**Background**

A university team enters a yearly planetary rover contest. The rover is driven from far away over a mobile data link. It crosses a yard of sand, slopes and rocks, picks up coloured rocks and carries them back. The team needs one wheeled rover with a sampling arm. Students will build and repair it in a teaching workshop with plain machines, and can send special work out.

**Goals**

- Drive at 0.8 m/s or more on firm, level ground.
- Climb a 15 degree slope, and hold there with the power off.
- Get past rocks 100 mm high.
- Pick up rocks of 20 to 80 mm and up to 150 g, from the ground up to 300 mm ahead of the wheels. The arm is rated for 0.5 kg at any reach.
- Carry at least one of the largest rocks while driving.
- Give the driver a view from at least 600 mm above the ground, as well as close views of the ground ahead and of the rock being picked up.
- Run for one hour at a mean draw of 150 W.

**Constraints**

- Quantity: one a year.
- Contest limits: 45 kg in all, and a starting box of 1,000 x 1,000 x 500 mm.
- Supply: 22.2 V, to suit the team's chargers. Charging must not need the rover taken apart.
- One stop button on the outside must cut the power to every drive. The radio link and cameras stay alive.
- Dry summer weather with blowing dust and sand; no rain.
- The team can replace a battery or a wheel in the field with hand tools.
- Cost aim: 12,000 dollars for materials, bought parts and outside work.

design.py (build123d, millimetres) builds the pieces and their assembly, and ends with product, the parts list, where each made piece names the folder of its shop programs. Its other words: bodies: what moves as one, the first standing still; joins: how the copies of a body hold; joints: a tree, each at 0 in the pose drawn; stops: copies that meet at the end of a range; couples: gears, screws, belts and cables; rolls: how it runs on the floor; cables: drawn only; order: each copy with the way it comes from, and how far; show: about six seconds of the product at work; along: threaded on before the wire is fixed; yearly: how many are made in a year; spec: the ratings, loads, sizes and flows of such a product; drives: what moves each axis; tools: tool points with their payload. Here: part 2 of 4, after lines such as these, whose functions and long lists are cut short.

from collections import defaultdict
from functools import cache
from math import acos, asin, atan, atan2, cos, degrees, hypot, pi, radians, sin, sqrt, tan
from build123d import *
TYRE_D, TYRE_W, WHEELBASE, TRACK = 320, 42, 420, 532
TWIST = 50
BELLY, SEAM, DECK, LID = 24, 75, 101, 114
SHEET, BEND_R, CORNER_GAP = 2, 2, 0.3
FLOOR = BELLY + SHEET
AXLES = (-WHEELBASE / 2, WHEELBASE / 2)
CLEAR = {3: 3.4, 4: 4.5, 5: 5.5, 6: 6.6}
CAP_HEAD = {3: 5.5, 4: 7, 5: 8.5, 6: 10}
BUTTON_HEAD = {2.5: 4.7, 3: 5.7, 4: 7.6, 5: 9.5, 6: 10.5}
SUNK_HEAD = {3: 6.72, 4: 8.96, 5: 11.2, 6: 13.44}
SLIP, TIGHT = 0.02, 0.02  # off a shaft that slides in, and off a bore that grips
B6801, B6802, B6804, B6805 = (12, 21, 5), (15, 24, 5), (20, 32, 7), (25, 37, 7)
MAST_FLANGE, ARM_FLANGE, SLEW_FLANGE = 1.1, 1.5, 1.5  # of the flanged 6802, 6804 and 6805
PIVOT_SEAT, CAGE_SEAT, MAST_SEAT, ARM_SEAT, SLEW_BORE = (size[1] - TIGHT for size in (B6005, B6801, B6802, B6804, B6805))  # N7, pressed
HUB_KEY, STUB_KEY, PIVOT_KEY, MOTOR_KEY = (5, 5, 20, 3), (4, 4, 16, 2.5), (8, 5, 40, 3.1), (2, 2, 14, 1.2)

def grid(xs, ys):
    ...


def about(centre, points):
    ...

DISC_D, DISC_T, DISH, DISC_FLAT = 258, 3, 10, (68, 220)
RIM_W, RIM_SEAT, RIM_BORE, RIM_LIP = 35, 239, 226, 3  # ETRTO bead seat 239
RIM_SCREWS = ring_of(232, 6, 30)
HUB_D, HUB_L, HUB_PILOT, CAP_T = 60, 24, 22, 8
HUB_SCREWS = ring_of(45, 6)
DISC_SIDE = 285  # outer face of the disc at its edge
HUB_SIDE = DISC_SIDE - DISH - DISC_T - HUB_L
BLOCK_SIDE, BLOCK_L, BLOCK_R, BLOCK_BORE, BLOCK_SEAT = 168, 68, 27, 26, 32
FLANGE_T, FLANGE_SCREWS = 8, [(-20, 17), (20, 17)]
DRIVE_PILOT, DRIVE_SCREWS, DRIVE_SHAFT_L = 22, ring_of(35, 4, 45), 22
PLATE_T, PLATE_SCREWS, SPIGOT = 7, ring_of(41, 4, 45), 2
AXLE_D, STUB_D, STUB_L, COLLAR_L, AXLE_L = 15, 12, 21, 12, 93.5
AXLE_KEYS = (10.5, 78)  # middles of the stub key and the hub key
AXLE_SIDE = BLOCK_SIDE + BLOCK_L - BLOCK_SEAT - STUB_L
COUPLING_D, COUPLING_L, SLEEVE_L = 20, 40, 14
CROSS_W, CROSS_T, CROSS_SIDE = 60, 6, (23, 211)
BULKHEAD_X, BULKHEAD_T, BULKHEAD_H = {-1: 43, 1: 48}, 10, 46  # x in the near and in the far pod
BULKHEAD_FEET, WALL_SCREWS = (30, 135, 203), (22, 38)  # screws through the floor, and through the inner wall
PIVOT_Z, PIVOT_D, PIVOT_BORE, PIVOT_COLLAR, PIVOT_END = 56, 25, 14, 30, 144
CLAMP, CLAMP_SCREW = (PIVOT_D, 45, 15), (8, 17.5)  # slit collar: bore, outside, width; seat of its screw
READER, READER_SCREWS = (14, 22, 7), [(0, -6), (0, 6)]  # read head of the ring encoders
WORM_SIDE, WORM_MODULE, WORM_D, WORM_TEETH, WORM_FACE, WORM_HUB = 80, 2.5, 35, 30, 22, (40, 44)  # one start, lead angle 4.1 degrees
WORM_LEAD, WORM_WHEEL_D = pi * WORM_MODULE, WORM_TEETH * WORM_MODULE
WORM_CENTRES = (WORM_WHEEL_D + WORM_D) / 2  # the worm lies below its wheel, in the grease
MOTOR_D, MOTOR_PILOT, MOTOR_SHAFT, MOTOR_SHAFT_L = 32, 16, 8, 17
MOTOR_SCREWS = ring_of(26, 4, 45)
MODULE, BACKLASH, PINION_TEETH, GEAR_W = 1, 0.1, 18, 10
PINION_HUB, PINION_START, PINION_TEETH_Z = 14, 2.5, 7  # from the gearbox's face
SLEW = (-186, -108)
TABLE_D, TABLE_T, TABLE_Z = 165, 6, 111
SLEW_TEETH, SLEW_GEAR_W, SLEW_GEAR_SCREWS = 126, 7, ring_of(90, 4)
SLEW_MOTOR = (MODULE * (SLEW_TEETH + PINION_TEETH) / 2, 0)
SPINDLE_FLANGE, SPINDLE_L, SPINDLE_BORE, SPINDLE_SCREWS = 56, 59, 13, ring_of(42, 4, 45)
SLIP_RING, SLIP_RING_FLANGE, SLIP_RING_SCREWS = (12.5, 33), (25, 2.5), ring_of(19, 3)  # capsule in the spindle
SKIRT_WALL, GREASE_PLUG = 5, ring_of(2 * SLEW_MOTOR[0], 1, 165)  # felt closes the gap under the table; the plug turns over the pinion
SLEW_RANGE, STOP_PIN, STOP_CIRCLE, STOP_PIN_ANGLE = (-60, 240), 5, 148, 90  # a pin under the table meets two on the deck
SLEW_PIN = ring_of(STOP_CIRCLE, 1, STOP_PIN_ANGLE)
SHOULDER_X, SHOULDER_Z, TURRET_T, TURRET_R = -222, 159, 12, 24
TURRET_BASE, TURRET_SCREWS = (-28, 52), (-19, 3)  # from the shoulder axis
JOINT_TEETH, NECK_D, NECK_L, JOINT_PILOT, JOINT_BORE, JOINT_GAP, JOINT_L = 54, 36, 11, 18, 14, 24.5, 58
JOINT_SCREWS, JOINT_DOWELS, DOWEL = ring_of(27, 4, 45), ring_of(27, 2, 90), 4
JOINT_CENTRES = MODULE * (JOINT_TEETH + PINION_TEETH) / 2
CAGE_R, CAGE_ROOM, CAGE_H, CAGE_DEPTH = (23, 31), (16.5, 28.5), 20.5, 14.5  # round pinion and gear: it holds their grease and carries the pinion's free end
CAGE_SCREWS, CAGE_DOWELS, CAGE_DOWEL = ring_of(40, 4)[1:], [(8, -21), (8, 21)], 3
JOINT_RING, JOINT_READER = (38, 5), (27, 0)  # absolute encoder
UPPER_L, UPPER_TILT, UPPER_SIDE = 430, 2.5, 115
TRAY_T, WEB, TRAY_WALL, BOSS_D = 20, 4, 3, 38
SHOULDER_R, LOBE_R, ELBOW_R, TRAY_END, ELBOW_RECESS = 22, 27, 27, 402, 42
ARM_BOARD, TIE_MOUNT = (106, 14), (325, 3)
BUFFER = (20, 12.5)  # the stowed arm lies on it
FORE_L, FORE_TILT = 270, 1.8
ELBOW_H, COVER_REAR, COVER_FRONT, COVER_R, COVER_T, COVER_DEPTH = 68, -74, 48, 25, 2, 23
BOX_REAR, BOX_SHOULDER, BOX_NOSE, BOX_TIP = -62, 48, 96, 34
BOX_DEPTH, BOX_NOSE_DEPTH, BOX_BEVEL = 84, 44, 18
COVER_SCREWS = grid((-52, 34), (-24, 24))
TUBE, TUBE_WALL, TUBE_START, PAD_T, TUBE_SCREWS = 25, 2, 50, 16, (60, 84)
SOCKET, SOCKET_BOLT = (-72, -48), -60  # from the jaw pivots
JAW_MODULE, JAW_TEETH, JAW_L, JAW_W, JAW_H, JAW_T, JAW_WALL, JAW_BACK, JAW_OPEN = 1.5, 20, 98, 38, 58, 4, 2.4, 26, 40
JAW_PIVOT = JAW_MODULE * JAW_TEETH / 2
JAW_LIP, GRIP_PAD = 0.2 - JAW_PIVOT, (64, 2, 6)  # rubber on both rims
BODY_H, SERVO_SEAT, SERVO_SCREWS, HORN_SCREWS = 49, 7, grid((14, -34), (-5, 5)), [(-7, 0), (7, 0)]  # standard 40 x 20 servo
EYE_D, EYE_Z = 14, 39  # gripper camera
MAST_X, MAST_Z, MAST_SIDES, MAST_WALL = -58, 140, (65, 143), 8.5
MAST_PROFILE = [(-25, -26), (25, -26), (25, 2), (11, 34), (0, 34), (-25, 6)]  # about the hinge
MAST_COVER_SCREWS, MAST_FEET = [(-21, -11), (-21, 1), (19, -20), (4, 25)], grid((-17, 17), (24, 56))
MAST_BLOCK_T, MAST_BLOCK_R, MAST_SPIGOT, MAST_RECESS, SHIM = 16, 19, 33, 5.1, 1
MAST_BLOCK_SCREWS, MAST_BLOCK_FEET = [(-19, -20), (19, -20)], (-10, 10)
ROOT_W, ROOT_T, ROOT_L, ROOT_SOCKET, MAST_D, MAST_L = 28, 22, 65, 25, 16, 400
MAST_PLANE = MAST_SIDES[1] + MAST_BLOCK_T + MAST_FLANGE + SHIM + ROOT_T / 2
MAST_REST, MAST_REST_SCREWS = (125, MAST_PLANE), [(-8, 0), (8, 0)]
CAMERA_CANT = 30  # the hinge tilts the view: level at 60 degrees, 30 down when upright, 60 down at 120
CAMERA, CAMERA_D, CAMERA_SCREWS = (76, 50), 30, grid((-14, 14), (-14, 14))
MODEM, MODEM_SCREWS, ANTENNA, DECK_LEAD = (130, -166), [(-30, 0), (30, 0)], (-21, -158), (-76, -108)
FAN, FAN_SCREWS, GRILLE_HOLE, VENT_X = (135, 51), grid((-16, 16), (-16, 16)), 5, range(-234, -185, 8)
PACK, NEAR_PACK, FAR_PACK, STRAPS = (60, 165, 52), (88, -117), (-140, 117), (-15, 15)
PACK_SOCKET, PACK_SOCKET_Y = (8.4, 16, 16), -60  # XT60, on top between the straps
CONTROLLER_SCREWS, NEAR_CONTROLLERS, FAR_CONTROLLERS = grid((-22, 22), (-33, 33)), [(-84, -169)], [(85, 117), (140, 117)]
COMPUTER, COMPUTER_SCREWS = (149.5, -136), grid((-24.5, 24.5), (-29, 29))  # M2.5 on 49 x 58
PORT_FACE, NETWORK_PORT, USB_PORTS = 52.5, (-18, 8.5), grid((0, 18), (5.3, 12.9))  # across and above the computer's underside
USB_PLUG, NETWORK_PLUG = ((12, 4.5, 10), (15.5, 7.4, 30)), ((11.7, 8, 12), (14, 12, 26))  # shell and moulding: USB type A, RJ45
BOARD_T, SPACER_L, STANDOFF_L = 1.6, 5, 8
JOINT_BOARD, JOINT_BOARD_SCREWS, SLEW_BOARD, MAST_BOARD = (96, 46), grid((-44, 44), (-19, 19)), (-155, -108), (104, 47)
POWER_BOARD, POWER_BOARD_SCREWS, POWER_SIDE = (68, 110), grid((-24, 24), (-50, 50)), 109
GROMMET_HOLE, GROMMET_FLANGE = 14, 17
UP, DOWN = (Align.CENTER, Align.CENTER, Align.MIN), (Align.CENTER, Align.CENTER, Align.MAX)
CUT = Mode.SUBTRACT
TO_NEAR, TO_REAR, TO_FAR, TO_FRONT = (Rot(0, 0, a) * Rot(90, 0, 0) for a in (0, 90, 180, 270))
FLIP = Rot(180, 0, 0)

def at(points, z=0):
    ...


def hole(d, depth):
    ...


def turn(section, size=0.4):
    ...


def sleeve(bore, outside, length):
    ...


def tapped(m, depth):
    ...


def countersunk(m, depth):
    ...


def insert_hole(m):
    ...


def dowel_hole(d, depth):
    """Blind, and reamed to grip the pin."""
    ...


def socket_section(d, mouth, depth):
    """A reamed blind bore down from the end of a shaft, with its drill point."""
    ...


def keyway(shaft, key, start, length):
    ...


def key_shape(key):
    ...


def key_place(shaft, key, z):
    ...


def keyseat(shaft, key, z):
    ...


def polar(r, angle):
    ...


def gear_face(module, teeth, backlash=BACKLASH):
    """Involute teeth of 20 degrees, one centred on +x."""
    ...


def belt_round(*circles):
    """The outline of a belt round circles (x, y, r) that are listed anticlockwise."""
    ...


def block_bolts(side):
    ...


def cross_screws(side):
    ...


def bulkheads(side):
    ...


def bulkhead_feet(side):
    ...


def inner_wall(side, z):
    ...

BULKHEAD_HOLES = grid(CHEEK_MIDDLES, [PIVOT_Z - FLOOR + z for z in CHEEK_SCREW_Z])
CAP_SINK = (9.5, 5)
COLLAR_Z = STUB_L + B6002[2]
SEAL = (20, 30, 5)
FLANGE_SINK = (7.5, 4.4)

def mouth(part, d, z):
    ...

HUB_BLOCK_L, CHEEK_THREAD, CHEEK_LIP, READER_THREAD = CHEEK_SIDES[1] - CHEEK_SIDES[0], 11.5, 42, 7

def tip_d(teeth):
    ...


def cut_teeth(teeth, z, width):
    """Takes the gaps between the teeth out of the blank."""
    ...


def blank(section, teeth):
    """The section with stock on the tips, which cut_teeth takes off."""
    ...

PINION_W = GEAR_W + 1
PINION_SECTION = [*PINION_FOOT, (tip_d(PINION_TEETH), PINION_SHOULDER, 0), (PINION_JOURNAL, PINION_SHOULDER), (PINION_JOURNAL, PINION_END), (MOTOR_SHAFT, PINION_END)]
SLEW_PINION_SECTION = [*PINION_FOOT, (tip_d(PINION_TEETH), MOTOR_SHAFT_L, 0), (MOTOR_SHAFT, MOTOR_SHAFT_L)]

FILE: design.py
def pinion(section, width):
    """z = 0 is the face of its gearbox."""
    with BuildPart() as part:
        turn(blank(section, PINION_TEETH))
        cut_teeth(PINION_TEETH, PINION_TEETH_Z, width)
        keyway(MOTOR_SHAFT, MOTOR_KEY, PINION_START, MOTOR_SHAFT_L - PINION_START)
    return part.part


def make_pinion():
    return pinion(PINION_SECTION, PINION_W)


def make_slew_pinion():
    return pinion(SLEW_PINION_SECTION, GEAR_W)


def make_slew_skirt():
    with BuildPart() as skirt:
        with BuildSketch():
            for radii, mode in (((TABLE_D / 2, 20), Mode.ADD), ((TABLE_D / 2 - SKIRT_WALL, tip_d(PINION_TEETH) / 2 + 0.5), CUT)):
                Circle(radii[0], mode=mode)
                with Locations(SLEW_MOTOR):
                    Circle(radii[1], mode=mode)
        extrude(amount=TABLE_Z - DECK)
    return skirt.part


TURRET_SIDE = UPPER_SIDE - JOINT_GAP  # its face toward the arm
TURRET_FEET = [(SHOULDER_X - SLEW[0] + x, -TURRET_SIDE + TURRET_T / 2 - SLEW[1]) for x in TURRET_SCREWS]


def make_turntable():
    with BuildPart() as table:
        Cylinder(TABLE_D / 2, TABLE_T, align=UP)
        with Locations((0, 0, TABLE_T)):
            hole(B6805[0] + 0.3, TABLE_T)
            with at(SPINDLE_SCREWS + SLEW_GEAR_SCREWS):
                countersunk(4, TABLE_T)
            with at(SLEW_PIN):
                hole(STOP_PIN - TIGHT, TABLE_T)
            with at(GREASE_PLUG):
                hole(4, TABLE_T)
        with Locations(*[Pos(x, y, 0) * FLIP for x, y in TURRET_FEET]):
            countersunk(6, TABLE_T)
    return table.part


TURRET_H, TURRET_THREAD = SHOULDER_Z - TABLE_Z - TABLE_T, 12


def make_turret_cheek():
    with BuildPart() as cheek:
        extrude(belt_round((TURRET_BASE[0] + 3, 3 - TURRET_H, 3), (TURRET_BASE[1] - 3, 3 - TURRET_H, 3), (0, 0, TURRET_R)), TURRET_T, dir=(0, 0, 1))
        with Locations((0, 0, TURRET_T)):
            hole(JOINT_PILOT, TURRET_T)
            with at(JOINT_SCREWS):
                hole(CLEAR[4], TURRET_T)
            with at(JOINT_DOWELS):
                hole(DOWEL + SLIP, TURRET_T)
        with Locations(*[Pos(x, -TURRET_H, TURRET_T / 2) * Rot(90, 0, 0) for x in TURRET_SCREWS]):
            tapped(6, TURRET_THREAD)
    return cheek.part


# ---------------------------------------------------------------- arm

JOINT_THREAD, JOINT_TAP, DOWEL_DEPTH, BORE_EASE = 7.5, 9.5, 7, 1  # M20 x 1 for a KM4 lock nut; M4 in the neck
JOINT_SHOULDER, JOINT_FIT = JOINT_GAP - ARM_FLANGE, B6804[0] - SLIP
JOINT_SECTION = [(JOINT_BORE, -SPIGOT, BORE_EASE), (JOINT_PILOT - 0.04, -SPIGOT), (JOINT_PILOT - 0.04, 0), (NECK_D, 0), (NECK_D, NECK_L), (tip_d(JOINT_TEETH), NECK_L, 0), (tip_d(JOINT_TEETH), NECK_L + GEAR_W, 0),
                 (23, NECK_L + GEAR_W), (23, JOINT_SHOULDER, 0.2), (JOINT_FIT, JOINT_SHOULDER), (JOINT_FIT, JOINT_L, 0.8), (JOINT_BORE, JOINT_L, BORE_EASE)]


def make_joint_gear():
    with BuildPart() as gear:
        turn(blank(JOINT_SECTION, JOINT_TEETH))
        cut_teeth(JOINT_TEETH, NECK_L, GEAR_W)
        with Locations(*[Pos(x, y, 0) * FLIP for x, y in JOINT_SCREWS]):
            tapped(4, JOINT_TAP)
        with Locations(*[Pos(x, y, 0) * FLIP for x, y in JOINT_DOWELS]):
            dowel_hole(DOWEL, DOWEL_DEPTH)
    return gear.part


CAGE_THREAD, CAGE_DOWEL_DEPTH, CAGE_LIP, CAGE_NECK = 7.5, 5, 18.5, NECK_D + 0.4  # the gap round the neck is narrower than a grain of sand


def make_pinion_cage():
    """It stands on the back of a link, with x toward the joint gear; a sealed bearing closes its floor."""
    with BuildPart() as cage:
        extrude(belt_round((0, 0, CAGE_R[0]), (JOINT_CENTRES, 0, CAGE_R[1])), CAGE_H, dir=(0, 0, 1))
        with Locations(FLIP):
            hole(2 * CAGE_ROOM[0], CAGE_DEPTH)
            hole(CAGE_SEAT, CAGE_DEPTH + B6801[2])
            hole(CAGE_LIP, CAGE_H)
        with Locations(Pos(JOINT_CENTRES, 0, 0) * FLIP):
            hole(2 * CAGE_ROOM[1], CAGE_DEPTH)
            hole(CAGE_NECK, CAGE_H)
        chamfer(mouth(cage, CAGE_SEAT, CAGE_DEPTH), 0.3)
        with Locations(*[Pos(x, y, 0) * FLIP for x, y in CAGE_SCREWS]):
            tapped(3, CAGE_THREAD)
        with Locations(*[Pos(x, y, 0) * FLIP for x, y in CAGE_DOWELS]):
            dowel_hole(CAGE_DOWEL, CAGE_DOWEL_DEPTH)
    return cage.part


JOINT_SPACER_SECTION = sleeve(B6804[0] + 0.1, 23.5, TRAY_T + 2 * (ARM_FLANGE - B6804[2]))


def make_joint_spacer():
    with BuildPart() as spacer:
        turn(JOINT_SPACER_SECTION, 0.2)
    return spacer.part


SHOULDER_MOTOR, ELBOW_MOTOR = (0, JOINT_CENTRES), (-JOINT_CENTRES, 0)
ARM_BOARD_SCREWS = about(ARM_BOARD, JOINT_BOARD_SCREWS)
SHOULDER_CAGE_SCREWS, SHOULDER_CAGE_DOWELS = (about(SHOULDER_MOTOR, [(y, -x) for x, y in points]) for points in (CAGE_SCREWS, CAGE_DOWELS))
ELBOW_CAGE_SCREWS, ELBOW_CAGE_DOWELS = (about(ELBOW_MOTOR, points) for points in (CAGE_SCREWS, CAGE_DOWELS))
JOINT_READER_SCREWS, READER_PAD = about(JOINT_READER, READER_SCREWS), (JOINT_READER[0] + 5, READER[1] / 2 - 3, 3)


def tray_outline(margin=0):
    return belt_round((0, 0, SHOULDER_R - margin), (UPPER_L, 0, ELBOW_R - margin), (*SHOULDER_MOTOR, LOBE_R - margin))


def make_upper_arm():
    with BuildPart() as arm:
        extrude(tray_outline(), TRAY_T, dir=(0, 0, 1))
        extrude(belt_round((0, 0, CAGE_R[1]), (90, 0, SHOULDER_R - 2), (*SHOULDER_MOTOR, LOBE_R - 0.5)), WEB, dir=(0, 0, 1))  # the web flares out to close the cage
        with BuildSketch(Plane.XY.offset(WEB)) as pocket:
            add(tray_outline(TRAY_WALL))
            add(belt_round((0, 0, BOSS_D / 2), (0, -BOSS_D, 3), (READER_PAD[0], -BOSS_D, 3), READER_PAD), mode=CUT)
            with Locations((-BOSS_D, -BOSS_D / 2)):
                Rectangle(2 * BOSS_D, 2 * BOSS_D, mode=CUT)
            with Locations((TRAY_END, 0)):
                Rectangle(4 * ELBOW_R, 4 * ELBOW_R, align=(Align.MIN, Align.CENTER), mode=CUT)
            fillet([v for v in pocket.vertices() if v.X > TRAY_END - 1 or v.Y < -BOSS_D / 2 + 1 or v.X < -BOSS_D / 2 and v.Y < BOSS_D / 2 + 1], 6.5)
        extrude(amount=TRAY_T - WEB, mode=CUT)
        for d, depth, points in ((ARM_SEAT, TRAY_T, [(0, 0)]), (ELBOW_RECESS, TRAY_T - WEB, [(UPPER_L, 0)])):
            with at(points, TRAY_T):
                hole(d, depth)
        chamfer(mouth(arm, ARM_SEAT, TRAY_T) + mouth(arm, ARM_SEAT, 0), 0.3)
        for d, points in ((MOTOR_PILOT, [SHOULDER_MOTOR]), (CLEAR[3], about(SHOULDER_MOTOR, MOTOR_SCREWS) + SHOULDER_CAGE_SCREWS), (CAGE_DOWEL + SLIP, SHOULDER_CAGE_DOWELS),
                          (JOINT_PILOT, [(UPPER_L, 0)]), (CLEAR[4], about((UPPER_L, 0), JOINT_SCREWS)), (DOWEL + SLIP, about((UPPER_L, 0), JOINT_DOWELS)), (3, ARM_BOARD_SCREWS)):
            with at(points, WEB):
                hole(d, WEB)
        with at(JOINT_READER_SCREWS, TRAY_T):
            tapped(3, READER_THREAD)
        with BuildSketch(Plane.XY.offset(WEB)), Locations((UPPER_L - ELBOW_R + 2, 0)):  # cable way into the elbow recess
            Rectangle(20, 18)
        extrude(amount=TRAY_T - WEB, mode=CUT)
    return arm.part


def box_outline(margin=0):
    h, tip = ELBOW_H / 2, BOX_TIP / 2
    return belt_round(*[(x, y, r - margin) for x, y, r in ((BOX_REAR + 12, 12 - h, 12), (BOX_SHOULDER, 12 - h, 12), (BOX_NOSE - 4, 4 - tip, 4),
                                                             (BOX_NOSE - 4, tip - 4, 4), (BOX_SHOULDER, h - 12, 12), (BOX_REAR + 12, h - 12, 12))])


def cover_outline(margin=0):
    h = ELBOW_H / 2
    return belt_round(*[(x, y, r - margin) for x, y, r in ((COVER_REAR + COVER_R, COVER_R - h, COVER_R), (COVER_FRONT - 10, 10 - h, 10), (COVER_FRONT - 10, h - 10, 10), (COVER_REAR + COVER_R, h - COVER_R, COVER_R))])


PAD_X = (TUBE_START, BOX_NOSE - 3)


def make_elbow_plate():
    h, tip = ELBOW_H / 2, BOX_TIP / 2
    with BuildPart() as plate:
        extrude(belt_round((COVER_REAR + COVER_R, COVER_R - h, COVER_R), (BOX_SHOULDER, 12 - h, 12), (BOX_NOSE - 4, 4 - tip, 4), (BOX_NOSE - 4, tip - 4, 4),
                           (BOX_SHOULDER, h - 12, 12), (COVER_REAR + COVER_R, h - COVER_R, COVER_R)), WEB, dir=(0, 0, 1))
        extrude(belt_round((0, 0, BOSS_D / 2), (READER_PAD[0], -READER_PAD[1], 3), READER_PAD), TRAY_T, dir=(0, 0, 1))
        with BuildSketch(), Locations((sum(PAD_X) / 2, 0)):
            RectangleRounded(PAD_X[1] - PAD_X[0], TUBE - 3, 4)
        extrude(amount=PAD_T)
        for d, points in ((ARM_SEAT, [(0, 0)]), (MOTOR_PILOT, [ELBOW_MOTOR]), (CLEAR[3], about(ELBOW_MOTOR, MOTOR_SCREWS) + ELBOW_CAGE_SCREWS + COVER_SCREWS),
                          (CAGE_DOWEL + SLIP, ELBOW_CAGE_DOWELS), (5, grid(TUBE_SCREWS, (0,)))):
            with at(points, TRAY_T):
                hole(d, TRAY_T)
        with at(JOINT_READER_SCREWS, TRAY_T):
            tapped(3, READER_THREAD)
        chamfer(mouth(plate, ARM_SEAT, TRAY_T) + mouth(plate, ARM_SEAT, 0), 0.3)
    return plate.part


COVER_POST = 8  # length of the screw's hole under its head


def make_gear_cover():
    with BuildPart() as cover:
        extrude(cover_outline(), COVER_DEPTH, dir=(0, 0, -1))
        fillet(cover.edges().group_by(Axis.Z)[0], 3)
        extrude(cover_outline(COVER_T), COVER_DEPTH - COVER_T, dir=(0, 0, -1), mode=CUT)
        with at(COVER_SCREWS):
            Cylinder(5, COVER_DEPTH - 1, align=DOWN)
            hole(CLEAR[3], COVER_DEPTH)
        with at(COVER_SCREWS, -COVER_POST):
            hole(6.5, COVER_DEPTH)
        hole(NECK_D + 1.5, COVER_DEPTH)
    return cover.part


def box_shape(margin=0):
    """Its roof is bevelled along both sides, and falls toward the nose."""
    h, top = ELBOW_H / 2 - margin, BOX_DEPTH - margin
    with BuildPart() as shape:
        extrude(box_outline(margin), top, dir=(0, 0, 1))
        with BuildSketch(Plane.YZ):
            Polygon((h + 1, top - BOX_BEVEL - 1), (h + 1, top + 1), (h - BOX_BEVEL - 1, top + 1), align=None)
            mirror(about=Plane.YZ)
        extrude(amount=BOX_NOSE, both=True, mode=CUT)
        with BuildSketch(Plane.XZ):
            Polygon((BOX_SHOULDER - 1 - margin, top + 0.5), (BOX_NOSE + 1 - margin, BOX_NOSE_DEPTH - margin - 0.5), (BOX_NOSE + 1, top + 0.5), align=None)
        extrude(amount=ELBOW_H, both=True, mode=CUT)
    return shape.part


def make_motor_cover():
    with BuildPart() as cover:
        add(box_shape())
        add(box_shape(COVER_T), mode=CUT)
        with Locations((BOX_NOSE, 0, 0)):
            Box(12, TUBE + 0.8, PAD_T - WEB + TUBE + 0.4, align=UP, mode=CUT)
        for x, y in COVER_SCREWS:
            with Locations((x, y, 0)):
                Cylinder(4.5, 12, align=UP)
            with Locations((x, y + (4.5 if y > 0 else -4.5), 0)):
                Box(6, 9, 12, align=UP)
        with Locations(*[Pos(x, y, 0) * FLIP for x, y in COVER_SCREWS]):
            insert_hole(3)
    return cover.part


TUBE_END, TUBE_ACCESS = FORE_L + SOCKET[1], 10.5


def make_forearm_tube():
    with BuildPart() as tube:
        with BuildSketch(Plane.YZ.offset(TUBE_START)):
            RectangleRounded(TUBE, TUBE, 1)
            Rectangle(TUBE - 2 * TUBE_WALL, TUBE - 2 * TUBE_WALL, mode=CUT)
        extrude(amount=TUBE_END - TUBE_START)
        with at(grid(TUBE_SCREWS, (0,)), TUBE / 2):
            hole(CLEAR[5], TUBE)
            hole(TUBE_ACCESS, TUBE_WALL)
        with Locations((FORE_L + SOCKET_BOLT, 0, TUBE / 2)):
            hole(CLEAR[4], TUBE)
    return tube.part


SOCKET_W, SERVO_FLOOR = 33, -20
JAW_PINS = [Pos(0, JAW_PIVOT, BODY_H / 2), Pos(0, JAW_PIVOT, -BODY_H / 2) * FLIP, Pos(0, -JAW_PIVOT, -BODY_H / 2) * FLIP]


def make_gripper_body():
    """x points to the lips and z is up; the origin lies between the jaw pivots."""
    with BuildPart() as body:
        with BuildSketch(Plane.XY.offset(-BODY_H / 2)):
            with Locations((-11, -JAW_PIVOT + 1)):
                RectangleRounded(60, 28, 3)
            with Locations((-16, 8)):
                RectangleRounded(50, 30, 7)
        extrude(amount=BODY_H / 2 + SERVO_SEAT)
        with Locations((0, JAW_PIVOT)):
            Cylinder(6, BODY_H)
        with BuildSketch(Plane.YZ.offset(SOCKET[0])):
            RectangleRounded(SOCKET_W, SOCKET_W, 3)
        extrude(amount=33)
        with BuildSketch(Plane.YZ.offset(SOCKET[0])):  # post and ring for the camera
            with Locations((0, EYE_Z / 2)):
                Rectangle(10, EYE_Z)
            with Locations((0, EYE_Z)):
                Circle(EYE_D / 2 + 2.5)
                Circle(EYE_D / 2 + 0.1, mode=CUT)
        extrude(amount=14)
        with Locations((SOCKET[0], 0, 0)):
            Box(SOCKET[1] - SOCKET[0], TUBE + 0.4, TUBE + 0.4, align=(Align.MIN, Align.CENTER, Align.CENTER), mode=CUT)
        with Locations((SOCKET[1] + 1, 0, -8)):  # the leads come up here
            Box(12, 16, 30, align=UP, mode=CUT)
        with Locations((-10, -JAW_PIVOT, SERVO_FLOOR)):
            Box(41, 20.6, 40, align=UP, mode=CUT)
        with Locations((15, -JAW_PIVOT, SERVO_FLOOR)):  # the servo's lead slides down this slot
            Box(10, 5, 40, align=UP, mode=CUT)
        with Locations((-22, 9, SERVO_FLOOR)):
            Box(24, 18, 40, align=UP, mode=CUT)
        with at(about((0, -JAW_PIVOT), SERVO_SCREWS), SERVO_SEAT):
            hole(2.3, 10)
        with Locations(*JAW_PINS):
            insert_hole(3)
        with Locations(Pos(SOCKET_BOLT, SOCKET_W / 2, 0) * Rot(-90, 0, 0)):
            hole(CLEAR[4], SOCKET_W)
    return body.part


def scoop_outline(margin=0):
    lip, back = JAW_LIP, JAW_BACK + margin
    with BuildSketch() as outline:
        with BuildLine():
            crown = JAW_W - JAW_PIVOT - margin
            Polyline((JAW_L - JAW_W, crown), (back + 8, crown), (back, crown - 8), (back, lip), (JAW_L - margin, lip))
            RadiusArc((JAW_L - margin, lip), (JAW_L - JAW_W, crown), -(JAW_W - margin))
        make_face()
    return outline.sketch


GRIP_PADS = [Pos(JAW_BACK + 4 + GRIP_PAD[0] / 2, JAW_LIP + GRIP_PAD[1] / 2, way * (JAW_H - GRIP_PAD[2]) / 2) for way in (1, -1)]


def make_jaw():
    """The origin is the pivot. Turned over, the piece meshes with itself: its two sectors differ by half a tooth."""
    with BuildPart() as jaw:
        extrude(scoop_outline(), JAW_H / 2, both=True)
        extrude(scoop_outline(JAW_WALL), JAW_H / 2 - JAW_WALL, both=True, mode=CUT)
        with Locations(*GRIP_PADS):
            with Locations((0, (GRIP_PAD[1] + JAW_WALL) / 2)):  # ledges behind the pads
                Box(GRIP_PAD[0], JAW_WALL, GRIP_PAD[2])
            Box(*GRIP_PAD, mode=CUT)
        for way in (1, -1):
            with BuildSketch(Plane.XY.offset(way * (JAW_H - JAW_T) / 2)):
                add(gear_face(JAW_MODULE, JAW_TEETH, 0.25), rotation=-90 + way * 90 / JAW_TEETH)
                Polygon((0, 0), (40, -30), (40, 40), (-40, 40), (-40, -8), align=None, mode=CUT)
                Circle(JAW_PIVOT - 1.25 * JAW_MODULE - 0.3)
                Polygon((0, 0), (12, -11), (JAW_BACK + 1, -13), (JAW_BACK + 1, 15), (0, 12), align=None)
                Circle(2.15, mode=CUT)
                with Locations(*HORN_SCREWS):
                    Circle(CLEAR[3] / 2, mode=CUT)
            extrude(amount=JAW_T / 2, both=True)
    return jaw.part


# ---------------------------------------------------------------- mast

MAST_DEPTH = MAST_SIDES[1] - MAST_SIDES[0]


def mast_outline():
    with BuildSketch() as outline:
        Polygon(*MAST_PROFILE, align=None)
        fillet(outline.vertices().filter_by_position(Axis.Y, 0, 50), 5)
    return outline.sketch


def make_mast_housing():
    """z is the hinge's axis and points to the cover; y is up."""
    with BuildPart() as housing:
        extrude(mast_outline(), -MAST_DEPTH)
        hole(MOTOR_D + 1.5, MAST_DEPTH - MAST_WALL)
        hole(MOTOR_PILOT + 0.4, MAST_DEPTH)
        with at(MOTOR_SCREWS):
            hole(CLEAR[3], MAST_DEPTH)
        with Locations(Pos(0, 0, -MAST_DEPTH) * FLIP):
            hole(MAST_SPIGOT + 0.4, MAST_RECESS)
        with Locations(*[Pos(x, y, -MAST_DEPTH) * FLIP for x, y in MAST_BLOCK_SCREWS]):
            insert_hole(3)
        with Locations((0, -20, 0)):  # way for the motor's lead
            Box(GROMMET_FLANGE + 1, 14, GROMMET_FLANGE + 1, align=DOWN, mode=CUT)
        with at(MAST_COVER_SCREWS):
            insert_hole(3)
        with Locations(*[Pos(x, LID - MAST_Z, -z) * Rot(90, 0, 0) for x, z in MAST_FEET]):
            insert_hole(4)
    return housing.part


def make_mast_cover():
    with BuildPart() as cover:
        extrude(mast_outline(), 3)
        with at(MAST_COVER_SCREWS, 3):
            hole(CLEAR[3], 3)
    return cover.part


MAST_BLOCK_THREAD = 8


def make_mast_block():
    """z is the hinge's axis and y is up. It stands on the lid; its spigot leads the housing on, and the axle centres the motor."""
    foot, corner = LID - MAST_Z + 3, MAST_PROFILE[1][0] - 3
    with BuildPart() as block:
        extrude(belt_round((-corner, foot, 3), (corner, foot, 3), (0, 0, MAST_BLOCK_R)), MAST_BLOCK_T, dir=(0, 0, 1))
        Cylinder(MAST_SPIGOT / 2, SPIGOT, align=DOWN)
        with Locations((0, 0, MAST_BLOCK_T)):
            hole(MAST_SEAT, MAST_BLOCK_T + SPIGOT)
            with at(MAST_BLOCK_SCREWS):
                hole(CLEAR[3], MAST_BLOCK_T)
        chamfer(mouth(block, MAST_SEAT, MAST_BLOCK_T) + mouth(block, MAST_SEAT, -SPIGOT) + mouth(block, MAST_SPIGOT, -SPIGOT), 0.3)
        with Locations(*[Pos(x, LID - MAST_Z, MAST_BLOCK_T / 2) * Rot(90, 0, 0) for x in MAST_BLOCK_FEET]):
            tapped(4, MAST_BLOCK_THREAD)
    return block.part


# The axle's sizes run from the face of its gearbox.
MAST_SEATS, MAST_FIT = (MAST_WALL - SPIGOT - MAST_FLANGE, MAST_WALL + MAST_BLOCK_T + MAST_FLANGE), B6802[0] - SLIP
ROOT_Z, MAST_SOCKET = MAST_SEATS[1] + SHIM, (14, 13)  # depth of the bore and of its keyway
MAST_AXLE_ENDS = (MAST_SEATS[0] - 1.5, ROOT_Z + ROOT_T)
MAST_AXLE_SECTION = [*[(d, -z, *more) for d, z, *more in socket_section(MOTOR_SHAFT, -MAST_AXLE_ENDS[0], MAST_SOCKET[0])[::-1]], (17.5, MAST_AXLE_ENDS[0]), (17.5, MAST_SEATS[0], 0.2),
                     (MAST_FIT, MAST_SEATS[0]), (MAST_FIT, MAST_AXLE_ENDS[1]), (0, MAST_AXLE_ENDS[1])]


def make_mast_axle():
    with BuildPart() as axle:
        turn(MAST_AXLE_SECTION)
        keyway(MOTOR_SHAFT, MOTOR_KEY, MAST_AXLE_ENDS[0], MAST_SOCKET[1])
        keyseat(B6802[0], HUB_KEY, ROOT_Z + ROOT_T / 2)
    return axle.part


def make_mast_rest():
    """A crutch on the lid; the folded mast lies in it, and its angle is counted from there."""
    with BuildPart() as rest:
        with BuildSketch(Plane.YZ) as outline:
            Rectangle(MAST_D + 8, MAST_Z - LID + 6, align=(Align.CENTER, Align.MIN))
            with Locations((0, MAST_Z - LID + MAST_D / 2)):
                SlotOverall(2 * MAST_D, MAST_D + 0.8, rotation=90, mode=CUT)
            chamfer([v for v in outline.vertices().group_by(Axis.Y)[-1] if abs(v.X) < MAST_D / 2 + 1], 1.5)
        extrude(amount=14, both=True)
        with Locations(*[Pos(x, y, 0) * FLIP for x, y in MAST_REST_SCREWS]):
            insert_hole(4)
    return rest.part


ROOT_WINDOW, ROOT_EASE = (32, 20, 10), 0.8  # the window for the lead: middle, length, width


def make_mast_root():
    with BuildPart() as root:
        with BuildSketch():
            add(belt_round((0, 0, ROOT_W / 2), (ROOT_L - 2, 2 - ROOT_W / 2, 2), (ROOT_L - 2, ROOT_W / 2 - 2, 2)))
            Circle(B6802[0] / 2, mode=CUT)
            with Locations((ROOT_WINDOW[0], 0)):
                SlotOverall(*ROOT_WINDOW[1:], mode=CUT)
        extrude(amount=ROOT_T)
        chamfer(root.faces().sort_by(Axis.Z)[0].inner_wires().sort_by(Axis.X)[-1].edges(), ROOT_EASE)
        chamfer(mouth(root, B6802[0], 0), 0.4)
        keyway(B6802[0], HUB_KEY, 0, ROOT_T)
        with Locations(Pos(ROOT_L, 0, ROOT_T / 2) * Rot(0, 90, 0)):
            hole(MAST_D + 0.1, ROOT_SOCKET)
        with Locations(Pos(0, -ROOT_W / 2, ROOT_T / 2) * Rot(90, 0, 0)):
            hole(4, ROOT_W / 2)
    return root.part


HEAD, HEAD_SOCKET, MAST_TUBE_WALL = (46, 46, 28), 18, 1.5
HEAD_NECK, HEAD_FLOOR = Pos(-HEAD[0] / 2, 0, -15) * Rot(0, CAMERA_CANT, 0), 4  # where the mast's axis meets the hood, and how far short of it the tube ends
MAST_TUBE_L = MAST_L - HEAD[0] / 2 - HEAD_FLOOR - ROOT_L + ROOT_SOCKET


def make_mast_tube():
    with BuildPart() as tube:
        turn(sleeve(MAST_D - 2 * MAST_TUBE_WALL, MAST_D, MAST_TUBE_L), 0)
    return tube.part


def make_mast_head():
    """A hood for the camera, which looks along z; the mast comes from -x."""
    with BuildPart() as head:
        with BuildSketch():
            RectangleRounded(*HEAD[:2], 5)
        extrude(amount=-HEAD[2])
        fillet(head.edges().group_by(Axis.Z)[-1], 2)
        with Locations(HEAD_NECK * Pos(-HEAD_FLOOR - HEAD_SOCKET, 0, 0) * Rot(0, -90, 0)):
            Cylinder(MAST_D / 2 + 3, HEAD_SOCKET + HEAD_FLOOR + 7, align=DOWN)
            hole(MAST_D + 0.2, HEAD_SOCKET)
            hole(MAST_D - 2 * MAST_TUBE_WALL - 2, HEAD_SOCKET + HEAD_FLOOR + 8)
        with BuildSketch(Plane.XY.offset(-SHEET)):
            RectangleRounded(HEAD[0] - 6, HEAD[1] - 6, 3)
        extrude(amount=-HEAD[2], mode=CUT)
        hole(CAMERA_D + 0.6, SHEET)
        with at(CAMERA_SCREWS):
            hole(CLEAR[3], SHEET)
    return head.part


# ---------------------------------------------------------------- boards

def bare_board(size, screws):
    with BuildPart() as board:
        Box(*size, BOARD_T, align=UP)
        with at(screws, BOARD_T):
            hole(3.2, BOARD_T)
    return board.part


def make_joint_board():
    return bare_board(JOINT_BOARD, JOINT_BOARD_SCREWS)

def make_power_board():
    return bare_board(POWER_BOARD, POWER_BOARD_SCREWS)


# ---------------------------------------------------------------- bought parts

def hex_socket(m, top):
    with BuildSketch(Plane.XY.offset(top)) as socket:
        RegularPolygon({2.5: 1.5, 3: 2, 4: 2.5, 5: 3, 6: 4}[m] / 2, 6, major_radius=False)
    extrude(socket.sketch, -0.35 * m, mode=CUT)


def make_cap_screw(m, length):
    with BuildPart() as screw:
        turn([(0, -length), (m, -length), (m, 0), (CAP_HEAD[m], 0, 0), (CAP_HEAD[m], m), (0, m)], 0.3)
        hex_socket(m, m)
    return screw.part


def make_button_screw(m, length):
    d, h = BUTTON_HEAD[m], 0.55 * m
    with BuildPart() as screw:
        turn([(0, -length), (m, -length, 0.3), (m, 0), (d, 0), (d, 0.15 * h), (0.85 * d, 0.6 * h), (0.55 * d, h), (0, h)], 0)
        hex_socket(m, h)
    return screw.part


def make_sunk_screw(m, length):
    with BuildPart() as screw:
        turn([(0, -length), (m, -length, 0.3), (m, (m - SUNK_HEAD[m]) / 2), (SUNK_HEAD[m], 0), (0, 0)], 0)
        hex_socket(m, 0)
    return screw.part


def make_set_screw(m, length):
    with BuildPart() as screw:
        turn([(0, -length), (m, -length), (m, 0), (0, 0)])
    return screw.part


def make_tapping_screw():
    with BuildPart() as screw:
        turn([(0, -9.5), (0.6, -9.5), (2.9, -7.2), (2.9, 0), (5.5, 0), (5.5, 1.4), (3.6, 2.4), (0, 2.4)], 0)
    return screw.part


def make_shoulder_screw():
    with BuildPart() as screw:
        turn([(0, -4), (3, -4), (3, 0), (4, 0, 0), (4, 5), (7, 5), (7, 8), (0, 8)], 0.2)
        hex_socket(3, 8)
    return screw.part


def make_ring(bore, outside, length, start=0):
    with BuildPart() as ring:
        turn([(d, z + start) for d, z in sleeve(bore, outside, length)], 0)
    return ring.part


def make_lock_nut(m, flats, height):
    with BuildPart() as nut:
        with BuildSketch():
            RegularPolygon(flats / 2, 6, major_radius=False)
        extrude(amount=0.8 * m)
        Cylinder(flats / 2 - 0.2, height, align=UP)
        Cylinder(m / 2, height, align=UP, mode=CUT)
    return nut.part


def make_dowel(d, length):
    with BuildPart() as pin:
        turn([(0, 0), (d, 0), (d, length), (0, length)], 0.3)
    return pin.part


def make_clinch_nut(m, shank, outside):
    with BuildPart() as nut:
        turn([(m, -0.9), (shank, -0.9), (shank, 0), (outside, 0), (outside, m / 2), (m, m / 2)], 0)
    return nut.part


def make_shaft_nut(thread, face, outside, height):
    """DIN 981 lock nut."""
    with BuildPart() as nut:
        turn([(thread, 0), (face, 0), (outside, 1.5), (outside, height), (thread, height)], 0)
        with PolarLocations(outside / 2, 4):
            Box(4, 4, 2 * height, mode=CUT)
    return nut.part


def race(size):
    return size[0] + 0.32 * (size[1] - size[0])


def make_inner_ring(size):
    with BuildPart() as ring:
        turn(sleeve(size[0], race(size), size[2]), 0.3)
    return ring.part


def make_outer_ring(size, flange=0):
    """With its balls and seals; a flange lies at z = 0."""
    bore, outside, width = size
    lip, seal = outside + bore - race(size), race(size) + 0.2
    start = [(outside + 2 * flange, 0, 0), (outside + 2 * flange, flange, 0), (outside, flange)] if flange else [(outside, 0, 0.3)]
    with BuildPart() as ring:
        turn([(lip, 0), *start, (outside, width, 0.3), (lip, width), (lip, width - 0.3), (seal, width - 0.3), (seal, 0.3), (lip, 0.3)], 0)
    return ring.part


def hobbed(r, z, way):
    """The point of one flank at a radius and a height: as far round the wheel as the worm's thread sweeps while they roll."""
    reach = []
    for angle in (radians(a / 2) for a in range(-70, 71)):
        across = WORM_CENTRES - r * cos(angle)
        if hypot(across, z) < WORM_CENTRES - WORM_WHEEL_ROOT + 0.01:
            thread = WORM_LEAD / 4 + BACKLASH / 2 - (hypot(across, z) - WORM_D / 2) * tan(radians(20))
            reach.append(way * angle + (thread - way * (r * sin(angle) - WORM_LEAD * atan2(z, across) / 2 / pi)) / (WORM_WHEEL_D / 2))
    return polar(r, way * max(reach)) + Vector(0, 0, z)


WORM_WHEEL_ROOT = WORM_WHEEL_D / 2 - 1.25 * WORM_MODULE


def make_worm_wheel():
    """Throated and hobbed to its worm; it comes bored and keyed. One tooth is centred on +x."""
    hub, face, outside, sections = WORM_HUB[1] / 2, WORM_FACE / 2, WORM_WHEEL_D + 3 * WORM_MODULE, []
    for z in (k * (face + 0.5) / 2 for k in range(-2, 3)):
        root = WORM_CENTRES - sqrt((WORM_CENTRES - WORM_WHEEL_ROOT) ** 2 - z ** 2)
        left, right = ([hobbed(root + (outside / 2 + 0.3 - root) * k / 5, z, way) for k in range(6)] for way in (-1, 1))
        sections.append(Wire([Edge.make_spline(left), Edge.make_line(left[-1], right[-1]), Edge.make_spline(right[::-1]), Edge.make_line(right[0], left[0])]))
    gap = Solid.make_loft(sections)
    with BuildPart() as wheel:
        turn([(PIVOT_D, -hub), (WORM_HUB[0], -hub), (WORM_HUB[0], -face), (outside, -face, 2), (outside, face, 2), (WORM_HUB[0], face), (WORM_HUB[0], hub), (PIVOT_D, hub)])
        Torus(WORM_CENTRES, WORM_D / 2 - WORM_MODULE, mode=CUT)
        with PolarLocations(0, WORM_TEETH, 180 / WORM_TEETH):
            add(gap, mode=CUT)
        keyway(PIVOT_D, PIVOT_KEY, -hub, 2 * hub)
    return wheel.part


CLAMP_SEAT = Pos(*CLAMP_SCREW, CLAMP[2] / 2) * Rot(0, 90, 0)


def make_clamp_collar():
    """x is up, and so is its screw."""
    with BuildPart() as collar:
        turn(sleeve(*CLAMP))
        Box(1.5, CLAMP[1], CLAMP[2], align=(Align.CENTER, Align.MIN, Align.MIN), mode=CUT)
        with Locations(CLAMP_SEAT):
            Cylinder(5.5, CLAMP[1], align=UP, mode=CUT)
            hole(CLEAR[6], CLAMP_SCREW[0])
            hole(6, CLAMP[1])
    return collar.part


def make_lip_seal():
    bore, outside, width = SEAL
    with BuildPart() as seal:
        turn([(outside - 2, 0), (outside, 0, 0.3), (outside, width), (bore + 1, width), (bore, 1.5), (bore + 2.5, 1), (bore + 3.5, width - 1), (outside - 2, width - 1)], 0)
    return seal.part


def shaft_room(d):
    """Where a gearbox holds its output shaft and planet carrier."""
    return [(d + 0.1, 2), (d + 0.1, -4.9, 0), (d + 6.2, -4.9), (d + 6.2, -9.1), (0, -9.1)]


def motor_section(diameters, lengths, pilot, shaft):
    """Gearbox, motor and what follows it, down from the mounting face."""
    corners, z = [], 0
    for d, length in zip(diameters, lengths):
        corners, z = [(d, z - length), (d, z), *corners], z - length
    return [(0, z), (*corners[0], 1), *corners[1:], (pilot, 0), (pilot, 2), *shaft_room(shaft)]


def make_drive_motor(lengths):
    with BuildPart() as motor:
        turn(motor_section((42, 40, 38, 36), lengths, DRIVE_PILOT, STUB_D), 0.3)
        with at(DRIVE_SCREWS):
            hole(4, 9)
    return motor.part


def make_motor_shaft(d, length, key):
    with BuildPart() as shaft:
        turn([(0, -9), (d + 6, -9), (d + 6, -5), (d, -5), (d, length), (0, length)], 0.3)
        with Locations(key_place(d, key, length - 0.5 - key[2] / 2)):
            add(key_shape(key))
    return shaft.part


def make_gearmotor(lengths):
    with BuildPart() as motor:
        turn(motor_section((MOTOR_D, MOTOR_D - 1, 27), lengths, MOTOR_PILOT, MOTOR_SHAFT), 0.3)
        with at(MOTOR_SCREWS):
            hole(3, 7)
    return motor.part


def make_encoder_ring(bore, hub, outside, relief, width):
    with BuildPart() as ring:
        turn([(bore, 0), (hub, 0), (hub, relief), (outside, relief), (outside, width), (bore, width)], 0.2)
    return ring.part


def make_encoder_head():
    with BuildPart() as head:
        Box(*READER, align=UP)
        with at(READER_SCREWS, READER[2]):
            hole(CLEAR[3], READER[2])
    return head.part


def make_slip_ring():
    (d, length), (flange, thickness) = SLIP_RING, SLIP_RING_FLANGE
    with BuildPart() as capsule:
        turn([(10.2, -length), (d, -length), (d, 0), (flange, 0), (flange, thickness), (0, thickness), (0, 8 - length), (10.2, 8 - length)], 0.3)
        with at(SLIP_RING_SCREWS, thickness):
            hole(CLEAR[3], thickness)
    return capsule.part


def make_slip_ring_core():
    with BuildPart() as core:
        turn([(0, -SLIP_RING[1] - 4), (10, -SLIP_RING[1] - 4), (10, 8 - SLIP_RING[1]), (0, 8 - SLIP_RING[1])], 0.3)
    return core.part


def make_buffer():
    d, height = BUFFER
    with BuildPart() as part:
        turn([(0, 0), (d, 0), (d, height, 1.5), (0, height)])
        with Locations(FLIP):
            hole(5, 7)
    return part.part


def make_grip_pad():
    with BuildPart() as pad:
        Box(*GRIP_PAD)
    return pad.part


def make_servo():
    with BuildPart() as servo:
        with Locations((-10, 0, SERVO_FLOOR + 0.5)):
            Box(40, 20, 36.5, align=UP)
        with Locations((-10, 0, SERVO_SEAT)):
            Box(54, 18, 2.5, align=UP)
        with Locations((11.5, 0, SERVO_FLOOR + 5)):  # strain relief of the lead
            Box(4, 4.6, 3.5)
        with Locations((0, 0, 17)):
            Cylinder(6.5, 2, align=UP)
        with Locations((0, 0, 19)):
            hole(6.1, 6)
        with at(SERVO_SCREWS, SERVO_SEAT + 2.5):
            hole(3.6, 2.5)
    return servo.part


def make_servo_horn():
    top = JAW_H / 2 - JAW_T
    with BuildPart() as horn:
        turn([(0, 13), (6, 13), (6, top - 4.5), (20, top - 4.5), (20, top), (0, top)], 0)
        with at(HORN_SCREWS, top):
            hole(3, 4.5)
    return horn.part


def make_camera():
    """z = 0 lies against the inside of the wall."""
    with BuildPart() as camera:
        with BuildSketch():
            RectangleRounded(36, 36, 2)
        extrude(amount=-20)
        turn([(0, 0), (CAMERA_D, 0, 0), (CAMERA_D, 5), (20, 5), (16, 3), (0, 3.8)], 0.6)
        with at(CAMERA_SCREWS):
            hole(3, 8)
    return camera.part


def make_gripper_camera():
    with BuildPart() as camera:
        turn([(0, 0), (EYE_D, 0, 2), (EYE_D, 30), (9, 30), (8, 29), (0, 29)], 0.3)
    return camera.part


def make_case(size, radius, m=0, screws=()):
    """A boxed unit on z = 0, with tapped holes in its base."""
    with BuildPart() as case:
        Box(*size, align=UP)
        fillet(case.edges().group_by(Axis.Z)[1] + case.edges().group_by(Axis.Z)[2], radius)
        if screws:
            with Locations(*[Pos(x, y, 0) * FLIP for x, y in screws]):
                hole(m, 7)
    return case.part


def make_modem():
    with BuildPart() as unit:
        add(make_case((84, 38, 21), 6))
        with at(MODEM_SCREWS, 21):
            hole(CLEAR[3], 21)
            hole(6.5, 6)
    return unit.part


def make_controller():
    with BuildPart() as unit:
        add(make_case((52, 74, 9), 1, 3, CONTROLLER_SCREWS))
        with at(grid((-16, -8, 0, 8, 16), (-6,)), 9):  # fins
            Box(2, 40, 9, align=UP)
        with Locations((0, 27, 9)):  # terminals
            Box(46, 10, 10, align=UP)
    return unit.part


def make_battery():
    with BuildPart() as pack:
        add(make_case(PACK, 3))
        with Locations((0, PACK_SOCKET_Y, PACK[2])):
            Box(*PACK_SOCKET, align=UP)
    return pack.part


def make_jack():
    with BuildPart() as jack:
        turn([(0, -13), (6.5, -13), (6.5, -8), (8, -8), (8, 0), (10, 0), (10, 2), (5.7, 2), (5.7, -8), (2, -8), (2, 1), (0, 1)], 0)
    return jack.part


def port_place(port):
    return Pos(port[0], PORT_FACE, port[1]) * TO_FAR


def make_plug(shell, moulding):
    with BuildPart() as plug:
        Box(*moulding, align=UP)
        fillet(plug.edges().filter_by(Axis.Z), 2)
        Box(*shell, align=DOWN)
    return plug.part


def make_computer():
    with BuildPart() as unit:
        with Locations((0, 10)):
            Box(56, 85, BOARD_T, align=UP)
        with at(grid((-18, 0, 18), (PORT_FACE - 9.5,)), BOARD_T):  # one network socket, and two stacks of USB sockets
            Box(15, 19, 15, align=UP)
        for (shell, _), ports in ((NETWORK_PLUG, [NETWORK_PORT]), (USB_PLUG, USB_PORTS)):
            with Locations(*map(port_place, ports)):
                Box(shell[0], shell[1] - TIGHT, shell[2], align=DOWN, mode=CUT)  # the socket's springs grip the plug
        with Locations((0, 0, BOARD_T)):
            Box(24, 24, 9, align=UP)
        with Locations((-24, 0, BOARD_T)):
            Box(5, 48, 8, align=UP)
        with at(COMPUTER_SCREWS, BOARD_T):
            hole(2.7, BOARD_T)
    return unit.part


def make_fan():
    with BuildPart() as fan:
        with BuildSketch():
            RectangleRounded(40, 40, 3)
            Circle(18.5, mode=CUT)
            Circle(9)
            with PolarLocations(14, 7):
                Rectangle(12, 4, rotation=25)
        extrude(amount=-10)
        with at(FAN_SCREWS):
            hole(CLEAR[3], 10)
    return fan.part


def make_strap():
    with BuildPart() as strap:
        with BuildSketch(Plane.YZ), Locations((0, (PACK[2] - SHEET) / 2)):
            RectangleRounded(PACK[1] + 3, PACK[2] + SHEET + 3, 1.5)
            Rectangle(PACK[1], PACK[2] + SHEET, mode=CUT)
        extrude(amount=10, both=True)
    return strap.part


def make_grommet():
    with BuildPart() as grommet:
        turn([(5, -SHEET - 1.5), (GROMMET_FLANGE, -SHEET - 1.5), (GROMMET_FLANGE, -SHEET), (GROMMET_HOLE, -SHEET), (GROMMET_HOLE, 0), (GROMMET_FLANGE, 0), (GROMMET_FLANGE, 1.5), (5, 1.5)], 0.3)
    return grommet.part


def make_toggle_switch():
    with BuildPart() as switch:
        with Locations((0, 0, -SHEET)):
            Box(13, 8, 10, align=DOWN)
            Box(10, 0.8, 15, align=DOWN)
        turn([(0, -SHEET), (6, -SHEET), (6, 5), (2.7, 5), (3.3, 13.5), (0, 14.7)], 0)
    return switch.part


def make_stop_button():
    with BuildPart() as button:
        turn([(0, -36), (20, -36), (20, -14), (22, -14), (22, 0), (29, 0), (29, 8), (18, 8), (18, 15), (40, 15), (40, 22), (30, 28), (0, 30)])
    return button.part


def make_antenna():
    with BuildPart() as antenna:
        turn([(0, -9), (10, -9), (10, 0), (50, 0), (50, 4), (44, 9), (30, 11), (0, 11)], 0)
    return antenna.part


def make_panel_nut(thread, flats, height):
    with BuildPart() as nut:
        with BuildSketch():
            RegularPolygon(flats / 2, 6, major_radius=False)
            Circle(thread / 2, mode=CUT)
        extrude(amount=height)
    return nut.part


def make_tie_mount():
    with BuildPart() as mount:
        Box(20, 20, 4, align=UP)
        with at(grid((-4.5, 4.5), (-4.5, 4.5)), 4):
            Box(4.5, 4.5, 2.5, align=DOWN, mode=CUT)
    return mount.part


# ---------------------------------------------------------------- where the links stand

TWISTED = Pos(0, 0, PIVOT_Z) * Rot(0, TWIST, 0) * Pos(0, 0, -PIVOT_Z)
LEAN = atan(-(TWISTED * Pos(AXLES[1], 0, 0)).position.Z / TRACK)
NEAR = Pos(0, 0, (TYRE_D - TYRE_W) / 2 * cos(LEAN) + TYRE_W / 2 + TRACK / 2 * sin(LEAN)) * Rot(degrees(LEAN), 0, 0)
FAR = NEAR * TWISTED
CORNERS = {f"{side} {end} wheel": (f"{side} pod", pod * Pos(x, 0, 0) * outward)
           for side, pod, outward in (("near", NEAR, TO_NEAR), ("far", FAR, TO_FAR)) for end, x in zip(("front", "rear"), AXLES)}
PIVOT = NEAR * Pos(0, 0, PIVOT_Z) * TO_FAR * Rot(0, 0, 90)
WORM_AXIS = FAR * Pos(0, WORM_SIDE, PIVOT_Z - WORM_CENTRES) * TO_REAR
TURRET = NEAR * Pos(*SLEW, 0)
SHOULDER = NEAR * Pos(SHOULDER_X, -TURRET_SIDE, SHOULDER_Z) * TO_NEAR
UPPER = SHOULDER * Pos(0, 0, JOINT_GAP) * Rot(0, 0, -UPPER_TILT)
ELBOW = UPPER * Pos(UPPER_L, 0, 0) * Rot(0, 180, 0)
FORE = ELBOW * Pos(0, 0, JOINT_GAP) * Rot(0, 0, FORE_TILT - UPPER_TILT)
TUBE_AXIS = FORE * Pos(0, 0, PAD_T + TUBE / 2)
GRIPPER = TUBE_AXIS * Pos(FORE_L, 0, 0) * Rot(-90, 0, 0)
JAWS = (GRIPPER * Pos(0, -JAW_PIVOT, 0) * FLIP, GRIPPER * Pos(0, JAW_PIVOT, 0))
MAST_HINGE = FAR * Pos(MAST_X, MAST_SIDES[0], MAST_Z) * TO_NEAR
MAST_DRIVE = MAST_HINGE * Pos(0, 0, MAST_WALL - MAST_DEPTH) * FLIP
MAST_ROOT = MAST_DRIVE * Pos(0, 0, ROOT_Z)
MAST_HEAD = FAR * Pos(MAST_X + MAST_L - HEAD[0] / 2, MAST_PLANE, MAST_Z) * HEAD_NECK.inverse()


def point(frame, *p):
    return [round(v, 3) for v in (frame * Pos(*p)).position]


def vector(frame, *v):
    return [round(c, 6) for c in (frame * Pos(*v)).position - frame.position]


def spots(frame, points, z=0, turned=Location()):
    return [frame * Pos(x, y, z) * turned for x, y in points]


def meshed(gear, teeth, motor):
    """The motor's shaft, turned so that its pinion's teeth fall between those of the gear."""
    seen = gear.inverse() * motor
    bearing = degrees(atan2(seen.position.Y, seen.position.X))
    facing = Location() if vector(seen, 0, 0, 1)[2] > 0 else FLIP
    return gear * Pos(seen.position) * Rot(0, 0, bearing * (1 + teeth / PINION_TEETH) + 180 - 180 / PINION_TEETH) * facing


# The wheel's teeth stand upright in the near pod; the worm is turned so that its groove takes the lowest one.
LOW_TOOTH = radians((TWIST + 180 / WORM_TEETH) % (360 / WORM_TEETH) - 180 / WORM_TEETH) * WORM_WHEEL_D / 2
WORM = WORM_AXIS * Rot(0, 0, 90 - 360 * LOW_TOOTH / WORM_LEAD)


# ---------------------------------------------------------------- assembly, step by step

PLACES, BODIES, JOINS, GROUPS = defaultdict(list), defaultdict(list, {"near pod": []}), [], []
OUT, BACK, ASIDE = (0, 0, 1), (0, 0, -1), (1, 0, 0)


class Bench:
    """Steps that build one sub-assembly. Ways and paths are in the coordinates of the piece that is put."""

    def __init__(self, name, body):
        self.name, self.body, self.steps = name, body, []

    def copy(self, piece, place, body=None):
        PLACES[piece].append(place)
        BODIES[body or self.body].append(f"{piece}-{len(PLACES[piece])}")
        return BODIES[body or self.body][-1]

    def step(self, names, frame, way, travel):
        if not self.steps:
            self.steps.append({"put": names})
        elif isinstance(way, list):
            self.steps.append({"put": names, "path": [vector(frame, *move) for move in way]})
        elif isinstance(way, str):
            self.steps.append({"put": names, "in_place": way})
        else:
            self.steps.append({"put": names, "from": vector(frame, *way), "travel": travel})

    def put(self, piece, places, way=OUT, travel=60, body=None, join=None):
        places = places if isinstance(places, list) else [places]
        names = [self.copy(piece, place, body) for place in places]
        self.step(names, places[0], way, travel)
        JOINS.extend([name, *join] for name in names if join)
        return names[0]

    def screws(self, piece, frame, points, z=0, turned=Location()):
        self.put(piece, spots(frame, points, z, turned), OUT, float(piece.rpartition("x")[2]) + 1)

    def unit(self, fixed, moving, way=OUT, travel=40):
        """The two parts of a bought unit, each as (piece, place, body)."""
        names = [self.copy(*fixed), self.copy(*moving)]
        self.step(names, fixed[1], way, travel)
        return names

    def bearing(self, size, place, outer_body, inner_body, way=OUT, seat=None, shaft=None, travel=20):
        outer, inner = self.unit((f"Outer ring {size}", place, outer_body), (f"Inner ring {size}", place, inner_body), way, travel)
        JOINS.extend([ring, other, "press"] for ring, other in ((outer, seat), (inner, shaft)) if other)

    def take(self, other, frame=NEAR, way=OUT, travel=60):
        GROUPS.append({"group": other.name, "steps": other.steps})
        self.step([f"@{other.name}"], frame, way, travel)


def wheel_drive(wheel):
    pod, corner = CORNERS[wheel]
    side = lambda z: corner * Pos(0, 0, z)
    face, mouth_side = BLOCK_SIDE - FLANGE_T, BLOCK_SIDE + BLOCK_L
    axle = Bench(f"{wheel} axle", wheel)
    shaft = axle.put("Axle", side(AXLE_SIDE))
    axle.bearing(6002, side(AXLE_SIDE + STUB_L), pod, wheel, BACK, shaft=shaft, travel=35)
    axle.bearing(6002, side(AXLE_SIDE + COLLAR_Z + COLLAR_L), pod, wheel, shaft=shaft, travel=55)
    axle.put("Stub key", side(AXLE_SIDE) * key_place(STUB_D, STUB_KEY, AXLE_KEYS[0]), ASIDE, 20)
    plate = Bench(f"{wheel} plate", pod)
    seat = plate.put("Bearing plate", side(mouth_side))
    plate.put("Lip seal", side(mouth_side + PLATE_T - SEAL[2]), travel=10, join=(seat, "press"))
    motor = Bench(f"{wheel} motor", pod)
    motor.unit(("Wheel gearmotor", side(face), pod), ("Wheel gearmotor shaft", side(face), wheel))
    motor.put("Motor flange", side(face), travel=30)
    motor.screws("Cap screw M4x10", corner, DRIVE_SCREWS, BLOCK_SIDE - FLANGE_SINK[1])
    motor.put("Coupling", side(face + 3), travel=30, body=wheel)
    drive = Bench(f"{wheel} drive", pod)
    drive.put("Bearing block", side(BLOCK_SIDE))
    drive.take(axle, corner)
    drive.put("Seal sleeve", side(HUB_SIDE - SLEEVE_L), body=wheel)
    drive.take(plate, corner)
    drive.screws("Button screw M3x12", corner, PLATE_SCREWS, mouth_side + PLATE_T)
    drive.take(motor, corner, BACK)
    drive.screws("Cap screw M4x14", corner, FLANGE_SCREWS, face, FLIP)
    drive.put("Hub key", side(AXLE_SIDE) * key_place(AXLE_D, HUB_KEY, AXLE_KEYS[1]), ASIDE, 30, wheel)
    return drive


def fit_wheel(rover, wheel):
    corner, centre = CORNERS[wheel][1], DISC_SIDE - DISH
    bench = Bench(wheel, wheel)
    rim = bench.put("Rim", corner * Pos(0, 0, DISC_SIDE - DISC_T - RIM_W))
    bench.put("Tyre", corner * Pos(0, 0, TRACK / 2), join=(rim, "glue"))
    bench.put("Wheel disc", corner * Pos(0, 0, centre))
    bench.screws("Countersunk screw M3x10", corner, RIM_SCREWS, DISC_SIDE)
    bench.put("Hub", corner * Pos(0, 0, HUB_SIDE), BACK)
    bench.put("Hub cap", corner * Pos(0, 0, centre))
    bench.screws("Cap screw M5x14", corner, HUB_SCREWS, centre + CAP_T - CAP_SINK[1])
    rover.take(bench, corner)
    rover.put("Button screw M6x16", corner * Pos(0, 0, centre + CAP_T), travel=17, body=wheel)


def fit_frame(bench, frame, side, middle):
    """The middle frame, built on the bench, then crossmembers and drives: alike in both pods."""
    bench.take(middle, frame, travel=90)
    bench.screws("Button screw M5x10", frame, bulkhead_feet(side), BELLY, FLIP)
    bench.screws("Button screw M5x10", frame * inner_wall(side, FLOOR), grid(bulkheads(side), WALL_SCREWS))
    bench.put("Crossmember", spots(frame * Rot(0, 0, 90 - 90 * side), grid(AXLES, (0,)), FLOOR), travel=90)
    bench.screws("Button screw M5x8", frame, cross_screws(side), BELLY, FLIP)
    for wheel, (pod, _) in CORNERS.items():
        if pod == bench.body:
            bench.take(wheel_drive(wheel), frame, BACK)
    bench.screws("Cap screw M6x20", frame, block_bolts(side), FLOOR + CROSS_T)


def fit_bulkheads(bench, frame, side):
    for x, way in zip(bulkheads(side), (BACK, OUT)):
        place = frame * Rot(0, 0, 90 - 90 * side) * Pos(x - BULKHEAD_T / 2, 0, FLOOR) * TO_REAR
        bench.put("Bulkhead", place, way, 30)
        bench.screws("Button screw M5x20", place, BULKHEAD_HOLES, *((BULKHEAD_T,) if way == OUT else (0, FLIP)))


def fit_gearmotor(bench, kind, place, shaft, shaft_body, screw, wall):
    """A 32 mm gearmotor behind a wall of that thickness."""
    bench.unit((f"{kind} gearmotor", place, bench.body), (f"{kind} gearmotor shaft", shaft, shaft_body), BACK, 90)
    bench.screws(screw, place, MOTOR_SCREWS, wall)
    return BODIES[shaft_body][-1]
